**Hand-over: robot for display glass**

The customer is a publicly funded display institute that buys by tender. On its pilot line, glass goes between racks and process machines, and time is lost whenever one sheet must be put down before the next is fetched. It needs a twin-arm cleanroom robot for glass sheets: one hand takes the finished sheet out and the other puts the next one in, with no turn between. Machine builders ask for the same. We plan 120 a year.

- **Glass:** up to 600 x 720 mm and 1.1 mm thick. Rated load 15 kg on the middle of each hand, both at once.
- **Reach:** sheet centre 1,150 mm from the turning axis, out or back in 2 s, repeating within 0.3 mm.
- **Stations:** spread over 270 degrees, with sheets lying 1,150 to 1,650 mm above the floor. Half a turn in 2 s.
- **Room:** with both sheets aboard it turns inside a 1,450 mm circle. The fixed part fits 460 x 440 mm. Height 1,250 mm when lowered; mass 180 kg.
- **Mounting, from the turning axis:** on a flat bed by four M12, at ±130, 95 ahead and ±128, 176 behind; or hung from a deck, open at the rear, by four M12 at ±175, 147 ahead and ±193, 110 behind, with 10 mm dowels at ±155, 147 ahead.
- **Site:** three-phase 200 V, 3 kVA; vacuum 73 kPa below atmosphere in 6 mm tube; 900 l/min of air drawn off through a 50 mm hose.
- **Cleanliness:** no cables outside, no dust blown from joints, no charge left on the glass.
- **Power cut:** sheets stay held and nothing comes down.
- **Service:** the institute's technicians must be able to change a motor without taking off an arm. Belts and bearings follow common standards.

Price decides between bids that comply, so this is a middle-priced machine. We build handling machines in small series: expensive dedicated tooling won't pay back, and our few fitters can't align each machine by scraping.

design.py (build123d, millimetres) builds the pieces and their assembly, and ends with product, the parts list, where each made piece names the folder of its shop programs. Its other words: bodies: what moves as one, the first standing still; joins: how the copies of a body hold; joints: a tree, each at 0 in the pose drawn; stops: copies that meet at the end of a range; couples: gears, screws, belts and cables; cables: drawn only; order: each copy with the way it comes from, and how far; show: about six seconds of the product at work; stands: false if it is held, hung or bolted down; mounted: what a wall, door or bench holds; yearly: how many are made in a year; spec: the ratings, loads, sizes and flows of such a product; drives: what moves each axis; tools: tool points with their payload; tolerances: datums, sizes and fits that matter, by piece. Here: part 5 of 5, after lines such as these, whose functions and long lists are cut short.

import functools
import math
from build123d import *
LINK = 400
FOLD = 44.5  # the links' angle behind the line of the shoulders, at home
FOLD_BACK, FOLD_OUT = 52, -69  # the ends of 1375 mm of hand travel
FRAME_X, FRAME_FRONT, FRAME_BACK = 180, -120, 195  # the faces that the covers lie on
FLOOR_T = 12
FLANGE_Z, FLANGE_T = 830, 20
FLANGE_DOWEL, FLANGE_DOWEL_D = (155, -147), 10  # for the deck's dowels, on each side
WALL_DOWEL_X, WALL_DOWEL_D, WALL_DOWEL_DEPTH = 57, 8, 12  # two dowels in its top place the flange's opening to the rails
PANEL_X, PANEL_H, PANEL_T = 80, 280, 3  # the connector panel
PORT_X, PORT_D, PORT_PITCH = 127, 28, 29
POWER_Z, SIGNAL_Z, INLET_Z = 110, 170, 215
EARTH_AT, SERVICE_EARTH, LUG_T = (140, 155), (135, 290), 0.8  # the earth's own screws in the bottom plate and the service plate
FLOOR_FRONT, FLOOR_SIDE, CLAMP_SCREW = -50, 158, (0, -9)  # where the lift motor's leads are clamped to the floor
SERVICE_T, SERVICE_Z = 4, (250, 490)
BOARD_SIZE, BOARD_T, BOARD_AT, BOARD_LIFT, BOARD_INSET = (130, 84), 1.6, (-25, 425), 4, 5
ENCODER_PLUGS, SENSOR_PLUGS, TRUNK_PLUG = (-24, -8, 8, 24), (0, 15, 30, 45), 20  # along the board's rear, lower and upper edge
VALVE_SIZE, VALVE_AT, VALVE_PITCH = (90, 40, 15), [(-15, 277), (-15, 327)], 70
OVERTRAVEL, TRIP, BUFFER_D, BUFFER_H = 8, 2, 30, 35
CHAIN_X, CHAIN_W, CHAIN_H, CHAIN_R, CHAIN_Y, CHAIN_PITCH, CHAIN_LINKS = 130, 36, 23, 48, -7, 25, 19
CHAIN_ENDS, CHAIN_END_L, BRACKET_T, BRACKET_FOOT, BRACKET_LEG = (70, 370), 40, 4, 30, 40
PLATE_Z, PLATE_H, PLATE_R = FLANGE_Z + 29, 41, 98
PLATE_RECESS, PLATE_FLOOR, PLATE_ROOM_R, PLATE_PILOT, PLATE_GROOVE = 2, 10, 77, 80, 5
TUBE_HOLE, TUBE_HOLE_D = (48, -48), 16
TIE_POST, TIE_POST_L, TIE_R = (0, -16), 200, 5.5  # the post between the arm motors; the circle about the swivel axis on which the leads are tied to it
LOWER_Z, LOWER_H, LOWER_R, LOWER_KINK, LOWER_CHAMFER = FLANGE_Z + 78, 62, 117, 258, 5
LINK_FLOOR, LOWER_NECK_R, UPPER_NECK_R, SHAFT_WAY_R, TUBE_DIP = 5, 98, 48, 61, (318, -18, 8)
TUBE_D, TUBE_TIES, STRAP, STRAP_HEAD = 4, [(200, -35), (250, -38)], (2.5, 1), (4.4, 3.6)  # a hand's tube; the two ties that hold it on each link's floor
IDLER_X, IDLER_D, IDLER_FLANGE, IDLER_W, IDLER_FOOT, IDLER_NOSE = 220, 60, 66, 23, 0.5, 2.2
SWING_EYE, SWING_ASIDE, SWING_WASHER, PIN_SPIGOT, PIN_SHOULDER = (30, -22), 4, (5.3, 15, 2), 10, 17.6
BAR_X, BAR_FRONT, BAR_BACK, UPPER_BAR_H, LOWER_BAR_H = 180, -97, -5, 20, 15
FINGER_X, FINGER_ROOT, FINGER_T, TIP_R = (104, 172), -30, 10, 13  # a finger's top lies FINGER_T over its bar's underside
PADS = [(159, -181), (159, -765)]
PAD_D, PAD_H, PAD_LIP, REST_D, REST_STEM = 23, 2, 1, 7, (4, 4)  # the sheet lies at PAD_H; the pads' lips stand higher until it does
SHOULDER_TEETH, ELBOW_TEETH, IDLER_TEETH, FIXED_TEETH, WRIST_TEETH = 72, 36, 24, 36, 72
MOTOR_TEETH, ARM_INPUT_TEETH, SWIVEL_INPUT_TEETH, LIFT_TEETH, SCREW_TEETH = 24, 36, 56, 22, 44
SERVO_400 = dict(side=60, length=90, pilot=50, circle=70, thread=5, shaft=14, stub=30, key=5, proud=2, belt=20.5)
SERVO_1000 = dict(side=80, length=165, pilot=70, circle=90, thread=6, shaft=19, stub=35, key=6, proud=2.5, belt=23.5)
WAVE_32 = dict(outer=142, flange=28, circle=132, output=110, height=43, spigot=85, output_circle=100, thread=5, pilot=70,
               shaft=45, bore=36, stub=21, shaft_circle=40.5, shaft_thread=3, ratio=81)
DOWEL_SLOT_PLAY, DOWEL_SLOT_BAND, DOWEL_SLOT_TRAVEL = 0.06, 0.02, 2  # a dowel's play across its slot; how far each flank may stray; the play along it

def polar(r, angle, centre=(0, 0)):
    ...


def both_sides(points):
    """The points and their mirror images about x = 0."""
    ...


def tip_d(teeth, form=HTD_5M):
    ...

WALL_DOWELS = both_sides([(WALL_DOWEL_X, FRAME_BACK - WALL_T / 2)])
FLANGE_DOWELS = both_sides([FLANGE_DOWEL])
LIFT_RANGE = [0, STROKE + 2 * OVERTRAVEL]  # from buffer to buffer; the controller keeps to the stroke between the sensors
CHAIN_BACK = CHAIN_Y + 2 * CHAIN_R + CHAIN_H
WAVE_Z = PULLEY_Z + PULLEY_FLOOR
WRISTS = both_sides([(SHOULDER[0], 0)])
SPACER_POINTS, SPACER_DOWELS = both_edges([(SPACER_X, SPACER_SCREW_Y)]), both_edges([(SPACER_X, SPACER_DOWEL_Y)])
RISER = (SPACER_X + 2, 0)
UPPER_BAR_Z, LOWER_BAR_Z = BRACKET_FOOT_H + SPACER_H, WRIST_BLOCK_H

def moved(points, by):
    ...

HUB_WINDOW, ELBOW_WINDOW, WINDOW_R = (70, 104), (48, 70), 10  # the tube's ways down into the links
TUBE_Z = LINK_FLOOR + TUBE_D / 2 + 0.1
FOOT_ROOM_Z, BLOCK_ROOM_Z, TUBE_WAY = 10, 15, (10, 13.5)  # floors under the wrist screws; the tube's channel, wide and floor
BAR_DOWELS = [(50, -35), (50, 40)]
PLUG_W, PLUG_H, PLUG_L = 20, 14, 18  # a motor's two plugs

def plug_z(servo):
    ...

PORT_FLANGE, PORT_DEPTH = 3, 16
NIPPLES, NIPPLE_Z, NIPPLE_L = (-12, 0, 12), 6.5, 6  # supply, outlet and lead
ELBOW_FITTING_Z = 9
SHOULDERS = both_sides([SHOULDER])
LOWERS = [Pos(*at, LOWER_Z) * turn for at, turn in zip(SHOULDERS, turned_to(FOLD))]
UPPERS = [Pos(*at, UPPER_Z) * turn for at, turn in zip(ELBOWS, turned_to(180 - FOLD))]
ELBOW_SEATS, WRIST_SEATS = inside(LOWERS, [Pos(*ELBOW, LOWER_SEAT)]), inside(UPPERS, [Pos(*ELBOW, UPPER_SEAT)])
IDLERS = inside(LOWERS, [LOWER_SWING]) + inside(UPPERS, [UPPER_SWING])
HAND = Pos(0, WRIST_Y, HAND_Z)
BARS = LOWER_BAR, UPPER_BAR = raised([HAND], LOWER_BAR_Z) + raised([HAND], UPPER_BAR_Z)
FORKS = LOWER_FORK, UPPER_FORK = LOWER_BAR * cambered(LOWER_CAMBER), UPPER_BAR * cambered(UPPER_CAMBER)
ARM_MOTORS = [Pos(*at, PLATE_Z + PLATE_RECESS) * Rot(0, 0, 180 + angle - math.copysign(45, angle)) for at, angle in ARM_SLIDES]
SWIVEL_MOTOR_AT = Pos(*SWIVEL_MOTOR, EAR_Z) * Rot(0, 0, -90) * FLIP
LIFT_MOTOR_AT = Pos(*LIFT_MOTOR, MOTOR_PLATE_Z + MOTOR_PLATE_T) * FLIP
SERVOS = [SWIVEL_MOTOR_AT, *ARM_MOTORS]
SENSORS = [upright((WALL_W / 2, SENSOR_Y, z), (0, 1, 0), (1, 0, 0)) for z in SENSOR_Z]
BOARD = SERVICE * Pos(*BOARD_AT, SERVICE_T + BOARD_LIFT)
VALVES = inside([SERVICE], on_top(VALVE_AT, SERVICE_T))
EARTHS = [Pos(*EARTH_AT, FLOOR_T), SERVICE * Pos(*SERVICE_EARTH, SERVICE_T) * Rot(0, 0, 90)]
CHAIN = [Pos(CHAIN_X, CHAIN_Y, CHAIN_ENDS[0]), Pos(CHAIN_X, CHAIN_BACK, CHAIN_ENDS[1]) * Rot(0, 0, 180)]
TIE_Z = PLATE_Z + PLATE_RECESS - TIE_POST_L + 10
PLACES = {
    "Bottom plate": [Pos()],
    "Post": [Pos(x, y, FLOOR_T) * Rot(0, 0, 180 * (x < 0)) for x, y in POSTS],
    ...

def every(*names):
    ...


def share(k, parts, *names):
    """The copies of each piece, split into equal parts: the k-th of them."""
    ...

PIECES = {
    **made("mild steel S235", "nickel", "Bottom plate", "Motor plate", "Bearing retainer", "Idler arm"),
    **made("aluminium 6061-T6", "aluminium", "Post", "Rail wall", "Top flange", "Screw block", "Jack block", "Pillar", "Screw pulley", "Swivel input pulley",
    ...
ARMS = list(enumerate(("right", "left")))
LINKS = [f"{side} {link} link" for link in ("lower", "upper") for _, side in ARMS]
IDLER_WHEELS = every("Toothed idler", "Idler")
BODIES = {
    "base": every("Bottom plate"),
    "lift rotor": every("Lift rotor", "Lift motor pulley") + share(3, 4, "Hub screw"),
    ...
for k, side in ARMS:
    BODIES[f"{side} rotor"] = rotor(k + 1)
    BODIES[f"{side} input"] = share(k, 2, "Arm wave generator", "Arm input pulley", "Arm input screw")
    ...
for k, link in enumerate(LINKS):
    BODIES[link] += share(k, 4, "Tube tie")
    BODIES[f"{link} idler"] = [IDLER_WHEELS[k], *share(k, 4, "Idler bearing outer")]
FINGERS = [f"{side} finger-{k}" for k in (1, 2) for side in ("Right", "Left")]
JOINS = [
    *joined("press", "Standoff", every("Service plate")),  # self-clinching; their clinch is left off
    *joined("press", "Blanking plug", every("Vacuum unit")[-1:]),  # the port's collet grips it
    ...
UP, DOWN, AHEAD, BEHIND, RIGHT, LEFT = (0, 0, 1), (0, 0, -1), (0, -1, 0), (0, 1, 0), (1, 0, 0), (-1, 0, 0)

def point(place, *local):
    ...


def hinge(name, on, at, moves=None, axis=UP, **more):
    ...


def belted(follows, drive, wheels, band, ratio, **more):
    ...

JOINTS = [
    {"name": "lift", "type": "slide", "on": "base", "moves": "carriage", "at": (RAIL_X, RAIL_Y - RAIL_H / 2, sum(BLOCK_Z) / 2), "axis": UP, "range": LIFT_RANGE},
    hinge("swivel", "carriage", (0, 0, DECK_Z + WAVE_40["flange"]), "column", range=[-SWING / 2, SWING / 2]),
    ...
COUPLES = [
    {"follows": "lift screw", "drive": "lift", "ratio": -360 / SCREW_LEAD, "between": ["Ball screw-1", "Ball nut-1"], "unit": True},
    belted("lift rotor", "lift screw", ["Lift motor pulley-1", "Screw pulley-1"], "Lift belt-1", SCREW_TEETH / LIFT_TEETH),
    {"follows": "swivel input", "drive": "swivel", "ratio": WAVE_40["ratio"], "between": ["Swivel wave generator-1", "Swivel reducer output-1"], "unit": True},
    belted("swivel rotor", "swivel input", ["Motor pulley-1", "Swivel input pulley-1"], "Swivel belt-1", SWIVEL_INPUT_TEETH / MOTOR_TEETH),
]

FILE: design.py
for k, side in ARMS:
    n, axis = k + 1, (DOWN, UP)[k]  # a positive turn of either shoulder sends its hand out
    JOINTS += [
        hinge(f"{side} shoulder", "column", point(LOWERS[k]), f"{side} lower link", axis, range=[FOLD - FOLD_BACK, FOLD - FOLD_OUT]),
        hinge(f"{side} elbow", f"{side} lower link", point(ELBOW_SEATS[k]), f"{side} upper link", axis),
        hinge(f"{side} wrist", f"{side} upper link", point(WRIST_SEATS[k]), f"{side} hand", axis),
        hinge(f"{side} input", "column", (*SHOULDERS[k], WAVE_Z), axis=axis),
        hinge(f"{side} rotor", "column", point(ARM_MOTORS[k]), axis=axis),
        *[hinge(f"{LINKS[j]} idler", LINKS[j], point(IDLERS[j]), axis=axis) for j in (k, k + 2)],
    ]
    # The arm belts ride on the links and run round pulleys that stand still, so each turns the next joint backward.
    COUPLES += [
        {"follows": f"{side} input", "drive": f"{side} shoulder", "ratio": WAVE_32["ratio"], "between": [f"Arm wave generator-{n}", f"Arm reducer output-{n}"], "unit": True},
        belted(f"{side} rotor", f"{side} input", [f"Motor pulley-{n + 1}", f"Arm input pulley-{n}"], f"Shoulder belt-{n}", ARM_INPUT_TEETH / MOTOR_TEETH),
        belted(f"{side} elbow", f"{side} shoulder", [f"Elbow shaft-{n}", f"Shoulder pulley-{n}"], f"Lower belt-{n}", -SHOULDER_TEETH / ELBOW_TEETH),
        belted(f"{side} wrist", f"{side} elbow", [f"Wrist shaft-{n}", f"Elbow pulley-{n}"], f"Upper belt-{n}", -FIXED_TEETH / WRIST_TEETH),
        belted(f"{LINKS[k]} idler", f"{side} elbow", [f"Toothed idler-{n}", f"Elbow shaft-{n}"], f"Lower belt-{n}", ELBOW_TEETH / IDLER_TEETH),
        belted(f"{LINKS[k + 2]} idler", f"{side} wrist", [f"Idler-{n}", f"Wrist shaft-{n}"], f"Upper belt-{n}", -tip_d(WRIST_TEETH) / IDLER_D, crossed=True),
    ]

# Lift: 3.18 N m x 2 on a 20 mm lead at 86%; it holds 1250 N. Swivel: 1.27 N m x 119 at 70%.
# Shoulders: 1.27 N m x 121.5 at 70% gives 108; their drives limit the motors to less, which keeps the arm belts within their rating. Speeds at 3000 rpm.
DRIVES = [
    {"joint": "lift", "by": ["Lift motor-1", "Lift rotor-1"], "rated": 1710, "peak": 5100, "speed": 500, "brake": True},
    {"joint": "swivel", "by": ["Servo motor-1", "Servo rotor-1"], "rated": 105, "peak": 310, "speed": 150},
    *[{"joint": f"{side} shoulder", "by": [f"Servo motor-{k + 2}", f"Servo rotor-{k + 2}"], "rated": 63, "peak": 137, "speed": 148} for k, side in ARMS],
]


# ---------------------------------------------------------------- order of assembly


def put(copies, way=None, travel=70):
    return {"put": copies, "from": way, "travel": travel} if way else {"put": copies}


def fit(way, *names, travel=70, part=(0, 1)):
    """One step for each piece named, with all its copies or with a share of them."""
    return [put(share(*part, name), way, travel) for name in names]


def bench(name, way, travel, *steps):
    """A group that is built aside, and then put in."""
    return [{"group": name, "steps": [s for step in steps for s in (step if isinstance(step, list) else [step])]}, put([f"@{name}"], way, travel)]


def wound(copies):
    """The belts are endless, and are slipped slack over their pulleys; the tie is drawn shut"""
    return {"put": copies, "in_place": "wound"}


def axially(copy, way=UP, travel=30):
    """A copy that comes in along one of its own axes."""
    name, number = copy.rsplit("-", 1)
    place = PLACES[name][int(number) - 1]
    return put([copy], tuple((place * Pos(*way)).position - place.position), travel)


def servo_group(k, way):
    out = tuple(SERVOS[k].z_axis.direction)
    return bench(f"servo {k + 1}", way, 120, put(share(k, 3, "Servo motor", "Servo rotor")), put(share(k, 3, "Motor pulley"), out), axially(f"Hub screw-{k + 1}"))


def reducer_group(joint, k, parts):
    return bench(f"{joint} reducer {k + 1}", UP, 150, put(share(k, parts, f"{joint} reducer housing", f"{joint} reducer output", f"{joint} wave generator")),
                 fit(DOWN, f"{joint} input pulley", f"{joint} input screw", part=(k, parts)))


def idler_group(k):
    low, high = ([f"Idler bearing {ring}-{2 * k + n}" for ring in ("inner", "outer")] for n in (1, 2))
    group, _ = bench(f"idler {k + 1}", DOWN, 70, put([f"Idler pin-{k + 1}"]), put(high, DOWN), put([IDLER_WHEELS[k]], DOWN), put(low, DOWN),
                     fit(DOWN, "Idler circlip", part=(k, 4), travel=30), fit(UP, "Idler arm", "Idler washer", "Idler screw", part=(k, 4)))
    aside = tuple(-SWING_ASIDE * IDLERS[k].y_axis.direction)  # its flange comes up beside the belt, which it then pushes
    return [group, {"put": [f"@idler {k + 1}"], "path": [aside, (0, 0, -50)]}, *fit(DOWN, "Idler arm washer", "Idler arm screw", part=(k, 4), travel=50)]


def square_to(fork, side=1):
    return tuple(side * fork.z_axis.direction)


def finger_group(k, name):
    up, down = square_to(FORKS[k // 2]), square_to(FORKS[k // 2], -1)
    return bench(f"finger {k + 1}", down, 30, put([name]), fit(down, "Finger strip", part=(k, 4)),
                 fit(up, "Suction pad", "Pad collar", "Pad screw", "Rest pin", "Port seal", part=(k, 4)))


def arm_steps(k):
    """Each belt is fed into its link through the neck, and lies slack against the walls while the link goes down over the fixed pulley.
    The elbow shaft goes up into the lower belt after that, where the belt can be seen and held."""
    arm = (k, 2)
    return [
        *bench(f"lower link {k + 1}", UP, 150, fit(None, "Lower link", part=arm), fit(DOWN, "Stop pin", part=arm), fit(UP, "Tooling plug", part=arm),
               put(share(k, 4, "Roller ring outer", "Roller ring inner"), UP), fit(UP, "Elbow pulley", "Elbow pulley screw", part=arm),
               wound(share(*arm, "Lower belt")), fit(DOWN, "Lower neck lid", "Lower neck screw", part=arm)),
        *fit(UP, "Shoulder screw", "Arm sleeve", "Arm sleeve screw", part=arm, travel=110),
        *fit(DOWN, "Elbow shaft", part=arm, travel=130),
        *fit(DOWN, "Inner ring screw", part=(k, 4)),
        *idler_group(k),
        *bench(f"upper link {k + 1}", UP, 120, fit(None, "Upper link", part=arm), put(share(k + 2, 4, "Roller ring outer", "Roller ring inner"), UP),
               fit(UP, "Outer ring screw", part=arm), fit(DOWN, "Wrist shaft", part=arm), fit(DOWN, "Inner ring screw", part=(k + 2, 4)),
               wound(share(*arm, "Upper belt")), fit(DOWN, "Upper neck lid", "Upper neck screw", part=arm)),
        *idler_group(k + 2),
        # Both belts are tensioned from below, the elbow is turned to its phase and clamped, and the tube is threaded and tied; then the lids go on.
        wound(share(k, 4, "Tube tie") + share(k + 2, 4, "Tube tie")),
        *fit(UP, "Elbow clamp ring", "Elbow screw", "Elbow lid", "Elbow lid screw", part=arm),
        *fit(UP, "Shoulder lid", "Shoulder lid screw", part=arm, travel=30),
        *fit(DOWN, "Lower belt lid", "Lower lid screw", "Upper belt lid", "Upper lid screw", part=arm, travel=30),
    ]


ORDER = [
    put(every("Bottom plate")),
    *fit(UP, "Post"),
    put(every("Floor screw")[:4], DOWN),
    *bench("service plate", LEFT, 100, put(every("Service plate")), fit(LEFT, "Standoff"), fit(RIGHT, "Junction board", "Board screw", "Vacuum unit", "Valve screw"),
           fit(BEHIND, "Blanking plug", travel=20), fit(RIGHT, "Earth washer", "Earth lug", "Earth screw", part=(1, 2))),
    *fit(LEFT, "Service screw"),
    *bench("rail wall", UP, 100, put(every("Rail wall")), fit(UP, "Wall dowel"), fit(AHEAD, "Rail", "Rail screw"), fit(RIGHT, "Limit sensor", "Sensor screw")),
    put(every("Floor screw")[4:], DOWN),
    *fit(UP, "Earth washer", "Earth lug", "Earth screw", part=(0, 2)),
    *fit(UP, "Lower buffer", "Cable clamp", "Cable clamp screw", "Pillar", "Jack block", "Jack block screw"),
    *bench("lift motor", UP, 900, put(every("Lift motor", "Lift rotor")), fit(DOWN, "Lift motor pulley"), axially("Hub screw-4"), fit(DOWN, "Motor plate", "Lift motor screw")),
    *fit(UP, "Pillar washer", "Pillar screw"),
    *fit(BEHIND, "Jack screw", "Jack nut", travel=50),
    # The belt is passed under the motor's shaft and laid on its pulley, with the plate slid back; the screw's pulley then goes down into it.
    # To change it, the carriage is propped, the screw block undone and the screw turned 16 up in its nut.
    wound(every("Lift belt")),
    *bench("carriage", UP, 900, put(every("Lift box")), fit(RIGHT, "Limit flag", "Flag screw"),
           reducer_group("Swivel", 0, 1), fit(UP, "Swivel housing screw", "Swivel stop", "Swivel buffer"), [axially(copy) for copy in every("Swivel buffer screw")],
           fit(UP, "Stop keeper", "Keeper screw"), servo_group(0, UP), fit(DOWN, "Motor washer", "Motor screw", part=(0, 3)), wound(every("Swivel belt")),
           bench("column foot", UP, 120, put(every("Column foot")), fit(DOWN, "Swivel dog", "Swivel dog screw")),
           fit(UP, "Column foot screw", "Swivel sleeve", "Swivel sleeve screw", travel=130),
           put(every("Ball screw", "Ball nut"), UP, 230), fit(UP, "Nut screw"), fit(RIGHT, "Key", travel=15), fit(DOWN, "Screw pulley", "Pulley spacer"),
           put(every("Foot bearing inner", "Foot bearing outer"), DOWN), fit(LEFT, "Circlip", travel=25),
           fit(UP, "Screw block"), [put(share(k, 2, "Thrust bearing inner", "Thrust bearing outer"), UP) for k in range(2)],
           fit(UP, "Lock nut", "Bearing retainer", "Retainer screw"),
           bench("column", UP, 700, put(every("Column")), [axially(copy, RIGHT, 110) for copy in every("Column cover")],
                 [axially(copy) for copy in every("Column cover screw")]),
           [axially(copy) for copy in every("Column screw")]),
    # The blocks are screwed tight as they sit on the rails. Then the nut is tightened with the carriage down, and the screw block with it up.
    *fit(UP, "Rail block", travel=850),
    *fit(BEHIND, "Block screw"),
    *fit(UP, "Screw block shim"),
    *fit(BEHIND, "Screw block screw"),
    *bench("chain hanger", UP, 60, put(every("Chain hanger")), fit(BEHIND, "Chain end", "Chain screw", part=(0, 2))),
    *fit(UP, "Hanger screw"),
    *bench("chain anchor", UP, 150, put(every("Chain anchor")), fit(AHEAD, "Chain end", "Chain screw", part=(1, 2))),
    *fit(RIGHT, "Anchor screw"),
    *bench("top flange", UP, 100, put(every("Top flange")), fit(DOWN, "Upper buffer")),
    *fit(UP, "Flange screw"),
    *bench("swivel plate", UP, 230, put(every("Swivel plate")), fit(UP, "Pulley dowel"), servo_group(1, DOWN), fit(UP, "Motor washer", "Motor screw", part=(1, 3)),
           servo_group(2, DOWN), fit(UP, "Motor washer", "Motor screw", part=(2, 3)), fit(DOWN, "Tie post"), wound(every("Cable tie"))),
    *fit(UP, "Plate screw"),
    wound(every("Shoulder belt")),
    *fit(UP, "Shoulder pulley", "Pulley screw"),
    *reducer_group("Arm", 0, 2),
    *reducer_group("Arm", 1, 2),
    # The shoulder belts are tensioned before the lid and the arms go on.
    *fit(UP, "Arm housing screw", "Swivel lid", "Swivel lid screw"),
    *arm_steps(0),
    *arm_steps(1),
    *fit(UP, "Wrist block", "Bracket foot", "Wrist clamp ring", "Wrist block screw", "Bracket foot screw", "Wrist lid", "Wrist lid screw"),
    put(every("Hand dowel")[:4], UP),
    *fit(UP, "Bracket spacer"),
    put(every("Hand dowel")[4:], UP),
    *bench("lower hand", UP, 60, put(every("Lower crossbar")), fit(UP, "Lower bar strip"), fit(DOWN, "Straight fitting"), finger_group(0, FINGERS[0]), finger_group(1, FINGERS[1]),
           fit(square_to(LOWER_FORK), "Lower finger screw"), fit(square_to(LOWER_FORK), "Levelling screw", part=(0, 2))),
    # With the fingers on, the lower wrist is turned to its heading and clamped through the bar; the upper one is reached under its lid.
    *fit(UP, "Crossbar screw"),
    *bench("upper hand", UP, 60, put(every("Upper crossbar")), fit(square_to(UPPER_FORK, -1), "Upper bar strip"), fit(UP, "Elbow fitting"),
           finger_group(2, FINGERS[2]), finger_group(3, FINGERS[3]),
           fit(square_to(UPPER_FORK), "Upper finger screw"), fit(square_to(UPPER_FORK), "Levelling screw", part=(1, 2))),
    *fit(UP, "Spacer screw", "Bracket cap", "Cap screw", "Blanking screw"),
    *bench("connector panel", BEHIND, 60, put(every("Connector panel")), fit(BEHIND, "Power socket", "Signal socket", "Exhaust nipple", "Socket screw", "Vacuum inlet"),
           fit(AHEAD, "Inlet nut")),
    *fit(BEHIND, "Panel screw", "Rear cover"),
    *fit(BEHIND, "Upper end cover", part=(1, 2)),
    *fit(BEHIND, "Rear cover screw"),
    *fit(AHEAD, "Upper end cover", part=(0, 2)),
    *fit(AHEAD, "Front cover", "Front cover screw"),
    *fit(RIGHT, "Side cover", "Upper side cover", "Side cover screw", part=(0, 2)),
    *fit(LEFT, "Side cover", "Upper side cover", "Side cover screw", part=(1, 2)),
]

# ---------------------------------------------------------------- cables and tubes

POWER, ENCODER, TRUNK, SENSOR, EARTH = (6, "orange rubber"), (5, "green rubber"), (8, "grey rubber"), (3, "black rubber"), (3, "yellow rubber")
TWIST_RATING = 360  # degrees a metre, each way, of the six leads that pass the swivel
ARM_POWER, ARM_ENCODER = ((*kind, f"torsion-rated robot cable for cable chains, screened, PUR sheath, +-{TWIST_RATING} deg/m") for kind in (POWER, ENCODER))
SUPPLY_TUBE = (6, "blue plastic")
HAND_TUBE = (TUBE_D, "black plastic", f"conductive polyurethane tube with heat-set coils, torsion-rated, +-{TWIST_RATING} deg/m")  # it drains to its vacuum unit's earthed port
BEND = 3.2  # a lead's bend radius, in diameters
# A coil takes up each arm joint's turn: under the shoulder's lid, and under the elbow and wrist shafts. The tube is tied, untwisted, with the arm at mid-stroke.
COIL_R, COIL_PITCH, ELBOW_TURNS = BEND * TUBE_D * (1 + math.sqrt(2)), 4.5, 2
TUBE_BOW = (225, -39)  # between its two ties the tube bows round the idler
CHAIN_LANES, CHAIN_ROWS = (-9, -3, 3, 9), (7.5, 15.5)  # across the chain, and from its back
FLOOR_RUN = FLOOR_T + 3.5
BUNDLE_R, TWIST_Z = 10, (74, TIE_Z)  # the leads twist freely on the swivel axis, from under its sleeve to the tie
FAN_Z, FAN_STAGGER = (TIE_Z + 20, TIE_Z + 70), 8  # where they fan out over the tie; the front ones leave so much lower, the rear ones higher
UNDER_Z, BEHIND_X = SERVICE_Z[0] - 15, 172  # round the service plate


def lead(kind, *runs):
    """A cable along runs of (body, corners); each corner (x, y, z) becomes a bend, of its own radius if that follows."""
    (d, finish, *name), through = kind, []
    for body, corners in runs:
        radii = [corner[3] if len(corner) > 3 else BEND * d for corner in corners]
        corners = [Vector(corner[:3]) for corner in corners]
        ways = [(b - a).normalized() for a, b in zip(corners, corners[1:])]
        stops = [(corners[0], ways[0])]
        for corner, r, before, after in zip(corners[1:], radii[1:], ways, ways[1:]):
            reach = r * math.tan(math.radians(before.get_angle(after)) / 2)
            start = corner - before * reach
            stops += [(start, before)] * ((start - stops[-1][0]).length > 0.1) + [(corner + after * reach, after)]
        through += [[body, [round(v, 1) for v in at], [round(v, 3) for v in way]] for at, way in stops + [(corners[-1], ways[-1])]]
    return {"d": d, "finish": finish, "through": through, **({"name": name[0]} if name else {})}


def socket_pin(z, dx=0, dz=0):
    return PORT_X + dx, FRAME_BACK + PANEL_T - PORT_DEPTH, z + dz


def board_plug(x, y, height=2.5):
    return point(BOARD, x, y, BOARD_T + height)


def valve_nipple(k, which, out=0):
    return point(VALVES[k], VALVE_SIZE[0] / 2 + NIPPLE_L + out, NIPPLES[which], NIPPLE_Z)


def motor_plug(motor, servo, row, offset=0):
    """The corner before a motor's power or encoder plug, and the plug."""
    return [point(motor, offset, servo["side"] / 2 + PLUG_H + out, plug_z(servo)[row]) for out in (20, 0)]


def at_height(corner, z):
    return corner[0], corner[1], z


def up_chain(lane, row, corners):
    """From the corners on the base into the chain's fixed end."""
    x, y = CHAIN_X + CHAIN_LANES[lane], CHAIN_BACK - CHAIN_ROWS[row]
    return "base", [*corners, (x, y, corners[-1][2]), (x, y, CHAIN_ENDS[1] + CHAIN_END_L)]


def down_chain(lane, row, corners):
    """From the chain's moving end, under the deck and up through the corners."""
    x, y, low = CHAIN_X + CHAIN_LANES[lane], CHAIN_Y + CHAIN_ROWS[row], 47 - 7 * lane
    return "carriage", [(x, y, CHAIN_ENDS[0] + CHAIN_END_L), (x, y, low), at_height(corners[0], low), *corners]


def up_column(lane, row, angle, corners):
    """Through the swivel's sleeve and straight up its axis to the tie, then past the post and on to the corners."""
    at, tied = polar(BUNDLE_R, angle), polar(TIE_R, angle)
    low, high = (z + FAN_STAGGER * math.sin(math.radians(angle)) for z in FAN_Z)
    return down_chain(lane, row, [(*at, TWIST_Z[0])]), ("column", [(*tied, TWIST_Z[1]), (*tied, low), at_height(corners[0], high), *corners])


def over_floor(row, corner):
    """From a corner behind the carriage, round the front of the floor, and up to the lift motor beside the path of the swivel's stop."""
    _, plug = motor_plug(LIFT_MOTOR_AT, SERVO_1000, row, -5)
    x, y = FLOOR_SIDE + 8 * row, FLOOR_FRONT - 8 * row
    return [(x, corner[1], corner[2]), (x, corner[1], FLOOR_RUN), (x, y, FLOOR_RUN), (plug[0], y, FLOOR_RUN), (plug[0], y, plug[2]), plug]


def to_swivel_motor(row):
    before, plug = motor_plug(SWIVEL_MOTOR_AT, SERVO_400, row)
    return [(before[0] - 8 * row, FRAME_FRONT + 6, plug[2]), before, plug]


def power_start(dx, dz):
    return socket_pin(POWER_Z, dx, dz), (PORT_X + dx, 150, POWER_Z + dz)


def encoder_start(k):
    plug = board_plug(BOARD_SIZE[0] / 2, ENCODER_PLUGS[k])
    y = 81 + 7 * k
    return plug, (plug[0], y, plug[2]), (plug[0], y, UNDER_Z - 8 - 7 * k)


def sensor_start(k, y):
    plug = board_plug(SENSOR_PLUGS[k], -BOARD_SIZE[1] / 2)
    z = plug[2] - 26 + 5 * k
    return plug, at_height(plug, z), (BEHIND_X, y, z)


def coil(turns):
    """The corners (x, y, rise, radius) of five eighths of a turn from -y and so many whole ones, and of a tighter bend from there onto the axis."""
    bend, eighths = BEND * TUBE_D, 8 * turns + 5
    ring = [(*polar(COIL_R / math.cos(math.pi / 8), 45 * k - 67.5), COIL_PITCH * k / 8 if turns else 0, COIL_R) for k in range(eighths)]
    return ring + [(x, y, ring[-1][2], bend) for x, y in ((-2 * bend, COIL_R - bend), (-2 * bend, 0), (0, 0))]


def through_link(frame, under_lid, window, turns):
    """Up a joint's axis, under its lid, down onto the link's floor, through its ties between the belt's spans, into the coil under the pulley and up the next joint."""
    top, floor, lid, (x, y, _) = LOWER_H - 3.5, TUBE_Z, 2.3, TUBE_DIP
    before, behind = [(2 * tx - TUBE_BOW[0], 2 * ty - TUBE_BOW[1]) for tx, ty in TUBE_TIES]
    under = [(LINK + dx, dy, lid + rise, r) for dx, dy, rise, r in coil(turns)]
    corners = [(0, 0, 40), *[(dx, dy, top, *r) for dx, dy, *r in under_lid], (window, 0, top), (window, 0, floor), *[(*at, floor) for at in (before, TUBE_BOW, behind)],
               (x - 5, y, floor), (x + 16, y - 2, lid), (LINK - 20, -COIL_R, lid), *under, (LINK, 0, under[-1][2] + 14)]
    return [(*point(frame, *corner[:3]), *corner[3:]) for corner in corners]


def hand_tube(k, side, hand):
    hole, shoulder, z = both_sides(moved([TUBE_HOLE], (-3, 0)))[k], SHOULDERS[k], PLATE_Z + (PLATE_GROOVE + PLATE_FLOOR) / 2
    corner = valve_nipple(k, 1, 28 + 7 * k)
    over_hub = [(-x, y, r) for x, y, _, r in reversed(coil(0))] + [(20, -COIL_R), polar(WAVE_32["output_circle"] / 2, -30)]  # out between two screws
    return lead(HAND_TUBE, up_chain(3, k, [valve_nipple(k, 1), corner, at_height(corner, UNDER_Z + 6 - 6 * k)]),
                *up_column(3, k, 300 - 60 * k, [(*hole, z), (*shoulder, z), (*shoulder, z + 16)]),
                (f"{side} lower link", through_link(LOWERS[k], over_hub, HUB_WINDOW[1] - 4, ELBOW_TURNS)),
                (f"{side} upper link", through_link(UPPERS[k], [(0, 0)], ELBOW_WINDOW[1] - 8, 0)),
                (f"{side} hand", [point(HAND, x, 0, z) for x, z in hand]))


def valve_lead(k):
    corner = valve_nipple(k, 2, 12 + 6 * k)
    return lead(SENSOR, ("base", [*sensor_start(k, corner[1]), (BEHIND_X - 2, *corner[1:]), valve_nipple(k, 2)]))


def limit_lead(k):
    plug, (*start, corner) = point(SENSORS[k], -14, 3, 13), sensor_start(2 + k, 45)
    turn = (BEHIND_X + 3, 166, corner[2])
    return lead(SENSOR, ("base", [*start, corner, turn, at_height(turn, plug[2]), (140, *plug[1:]), plug]))


WAY_Z, FITTING_Z = TUBE_WAY[1] + 2.5, UPPER_BAR_Z + UPPER_BAR_H + ELBOW_FITTING_Z
TRUNK_END = board_plug(TRUNK_PLUG, BOARD_SIZE[1] / 2, 4.5)
VALVE_LINK = [point(valve, -VALVE_SIZE[0] / 2 - NIPPLE_L - out, 0, NIPPLE_Z) for valve, outs in zip(VALVES, ((0, 22), (22, 0))) for out in outs]

# The controller stands in a cabinet of its own (3 x 200 V, 3 kVA), with the breaker, the four servo drives, the 24 V supply and the two-channel stop relay,
# which cuts the drives' power and lets the lift brake close. Each drive limits its motor's current, and trips when the motor's encoder reports overheating.
# Power socket: lift drive, 200 V, 5.7 A and 17 A peak, with the brake's 24 V 0.4 A, in one lead over the floor; swivel, right and left drives,
#   200 V, 2.8 A and 9 A peak each, in a lead each through the chain; protective earth in each lead, and to its own screws in the bottom plate and the service plate.
# Signal socket: 24 V 1 A and all signals, in one trunk to the junction board.
# Junction board: 5 V 0.4 A from its converter and 3.6 V from its lithium cell, with a data pair, to each of the four absolute encoders; 24 V 15 mA to each
#   limit sensor, with its input; 24 V 60 mA to each vacuum unit, with a transistor for its valve and an input for its switch.
# Vacuum, -73 kPa: from the inlet through both units to a plug, and from each unit through its arm's hollow joints to its hand.
# Through the swivel: the arm motors' power and encoder leads, of torsion-rated robot cable, and the hands' tubes. They are laid untwisted with the swivel
#   at 0, and are neither taped nor tied together between the chain's end and the tie.
CABLES = [
    # The chain's links: 475 long, their bow climbs from 418 to 734 in the free room between the column and the service plate.
    lead((CHAIN_H, "black plastic"), *[(body, [point(end, 0, CHAIN_H / 2, CHAIN_END_L + z) for z in heights])
                                       for body, end, heights in (("base", CHAIN[1], (0, 5)), ("carriage", CHAIN[0], (5, 0)))]),
    lead(POWER, ("base", [*power_start(5, -5), *over_floor(0, (0, 110, POWER_Z - 5))])),
    lead(POWER, up_chain(0, 0, power_start(-7, 2)), down_chain(0, 0, to_swivel_motor(0))),
    lead(ARM_POWER, up_chain(1, 0, power_start(-2, -5)), *up_column(1, 0, 0, motor_plug(ARM_MOTORS[0], SERVO_400, 0, 5))),
    lead(ARM_POWER, up_chain(2, 0, power_start(7, 2)), *up_column(2, 0, 180, motor_plug(ARM_MOTORS[1], SERVO_400, 0, -5))),
    lead(EARTH, ("base", [socket_pin(POWER_Z, -9, -7), *[(PORT_X - 9, EARTH_AT[1], z) for z in (POWER_Z - 7, FLOOR_T + 3)], point(EARTHS[0], -12, 0, 3)])),
    lead(EARTH, ("base", [socket_pin(POWER_Z, 0, 9), (PORT_X, 165, POWER_Z + 9), point(EARTHS[1], -140, 0, 3), point(EARTHS[1], -12, 0, 3)])),
    lead(TRUNK, ("base", [socket_pin(SIGNAL_Z), (PORT_X, 156, SIGNAL_Z), (TRUNK_END[0], 156, UNDER_Z - 10), (TRUNK_END[0], 156, TRUNK_END[2] + 32), at_height(TRUNK_END, TRUNK_END[2] + 32), TRUNK_END])),
    *[lead(ARM_ENCODER, up_chain(2 - k, 1, encoder_start(k)), *up_column(2 - k, 1, 120 - 60 * k, motor_plug(ARM_MOTORS[1 - k], SERVO_400, 1, 2 - 4 * k))) for k in range(2)],
    lead(ENCODER, up_chain(0, 1, encoder_start(2)), down_chain(0, 1, to_swivel_motor(1))),
    lead(ENCODER, ("base", [*encoder_start(3)[:2], *over_floor(1, encoder_start(3)[2])])),
    *[sensed(k) for sensed in (valve_lead, limit_lead) for k in range(2)],
    lead(SUPPLY_TUBE, ("base", [socket_pin(INLET_Z), (PORT_X, 150, INLET_Z), (147, 120, INLET_Z - 20), at_height(valve_nipple(0, 0, 20), INLET_Z - 10), valve_nipple(0, 0, 20), valve_nipple(0, 0)])),
    lead(SUPPLY_TUBE, ("base", VALVE_LINK)),
    hand_tube(0, "right", [(WRISTS[0][0], 0), (WRISTS[0][0], LOWER_BAR_Z - 4)]),
    hand_tube(1, "left", [(WRISTS[1][0], 0), (WRISTS[1][0], WAY_Z), (RISER[0], WAY_Z), (RISER[0], FITTING_Z), (WRISTS[1][0] - 4, FITTING_Z)]),
]

OUT = FOLD - FOLD_OUT
SHEET_CENTRE = (0, (PADS[0][1] + PADS[1][1]) / 2, FINGER_T + PAD_H)
SLOT_FLANKS = {
    "Top flange": [(*polar((d + DOWEL_SLOT_PLAY) / 2, angle, dowels[1]), FLANGE_T / 2)
                   for d, dowels in ((WALL_DOWEL_D, WALL_DOWELS), (FLANGE_DOWEL_D, FLANGE_DOWELS)) for angle in (90, 270)],
    **{name: [(*polar((6 + DOWEL_SLOT_PLAY) / 2, angle, dowels[1]), 5) for angle in (0, 180)]
       for name, dowels in (("Upper crossbar", SPACER_DOWELS), ("Bracket spacer", SPACER_DOWELS), ("Lower crossbar", BAR_DOWELS))},
}

product = {
    "name": "JEL twin-arm cleanroom robot for glass sheets",
    "yearly": 120,
    "pieces": PIECES,
    "bodies": BODIES,
    "joins": JOINS,
    "joints": JOINTS,
    "stops": [{"joint": "lift", "at": at, "between": ["Lift box-1", f"{end} buffer-1"]} for at, end in zip(LIFT_RANGE, ("Lower", "Upper"))],
    "couples": COUPLES,
    "drives": DRIVES,
    "tools": [{"on": bar, "at": point(place, *SHEET_CENTRE), "payload_kg": 15} for bar, place in zip(every("Lower crossbar", "Upper crossbar"), FORKS)],
    "cables": CABLES,
    "order": ORDER,
    "tolerances": {name: {"features": [{"at": at, "place": DOWEL_SLOT_BAND} for at in flanks]} for name, flanks in SLOT_FLANKS.items()},
    "stands": False,
    "mounted": ["Bottom plate-1"],  # or it hangs by its top flange
    "show": [
        {"move": {"lift": OVERTRAVEL}, "seconds": 0.2},
        {"move": {"right shoulder": OUT}, "seconds": 1.2},
        {"move": {"lift": 40}, "seconds": 0.3},
        {"move": {"right shoulder": 0}, "seconds": 1.2},
        {"move": {"lift": 500, "swivel": 90}, "seconds": 1.5},
        {"move": {"left shoulder": OUT}, "seconds": 1.2},
        {"move": {"lift": 550}, "seconds": 0.3},
        {"move": {"left shoulder": 0, "right shoulder": OUT}, "seconds": 1.2},
        {"move": {"lift": 520}, "seconds": 0.3},
        {"move": {"right shoulder": 0}, "seconds": 1.2},
        {"move": {"lift": OVERTRAVEL, "swivel": 0}, "seconds": 1.5},
    ],
    "spec": {
        "grams": 150000,
        "volts": 200,
        "watts": 3000,  # three-phase, 3 kVA at the cabinet
        # The pads suck: 0.73 bar is the vacuum under the atmosphere
        "flows": [{"of": "air", "bar": 0.73, "in": point(fork, *PADS[1], FINGER_T - 3), "out": point(bar, *wrist, z), "bore": 1.4}
                  for bar, fork, wrist, z in zip(BARS, FORKS, WRISTS, (-2, UPPER_BAR_H + 2))],
    },
}
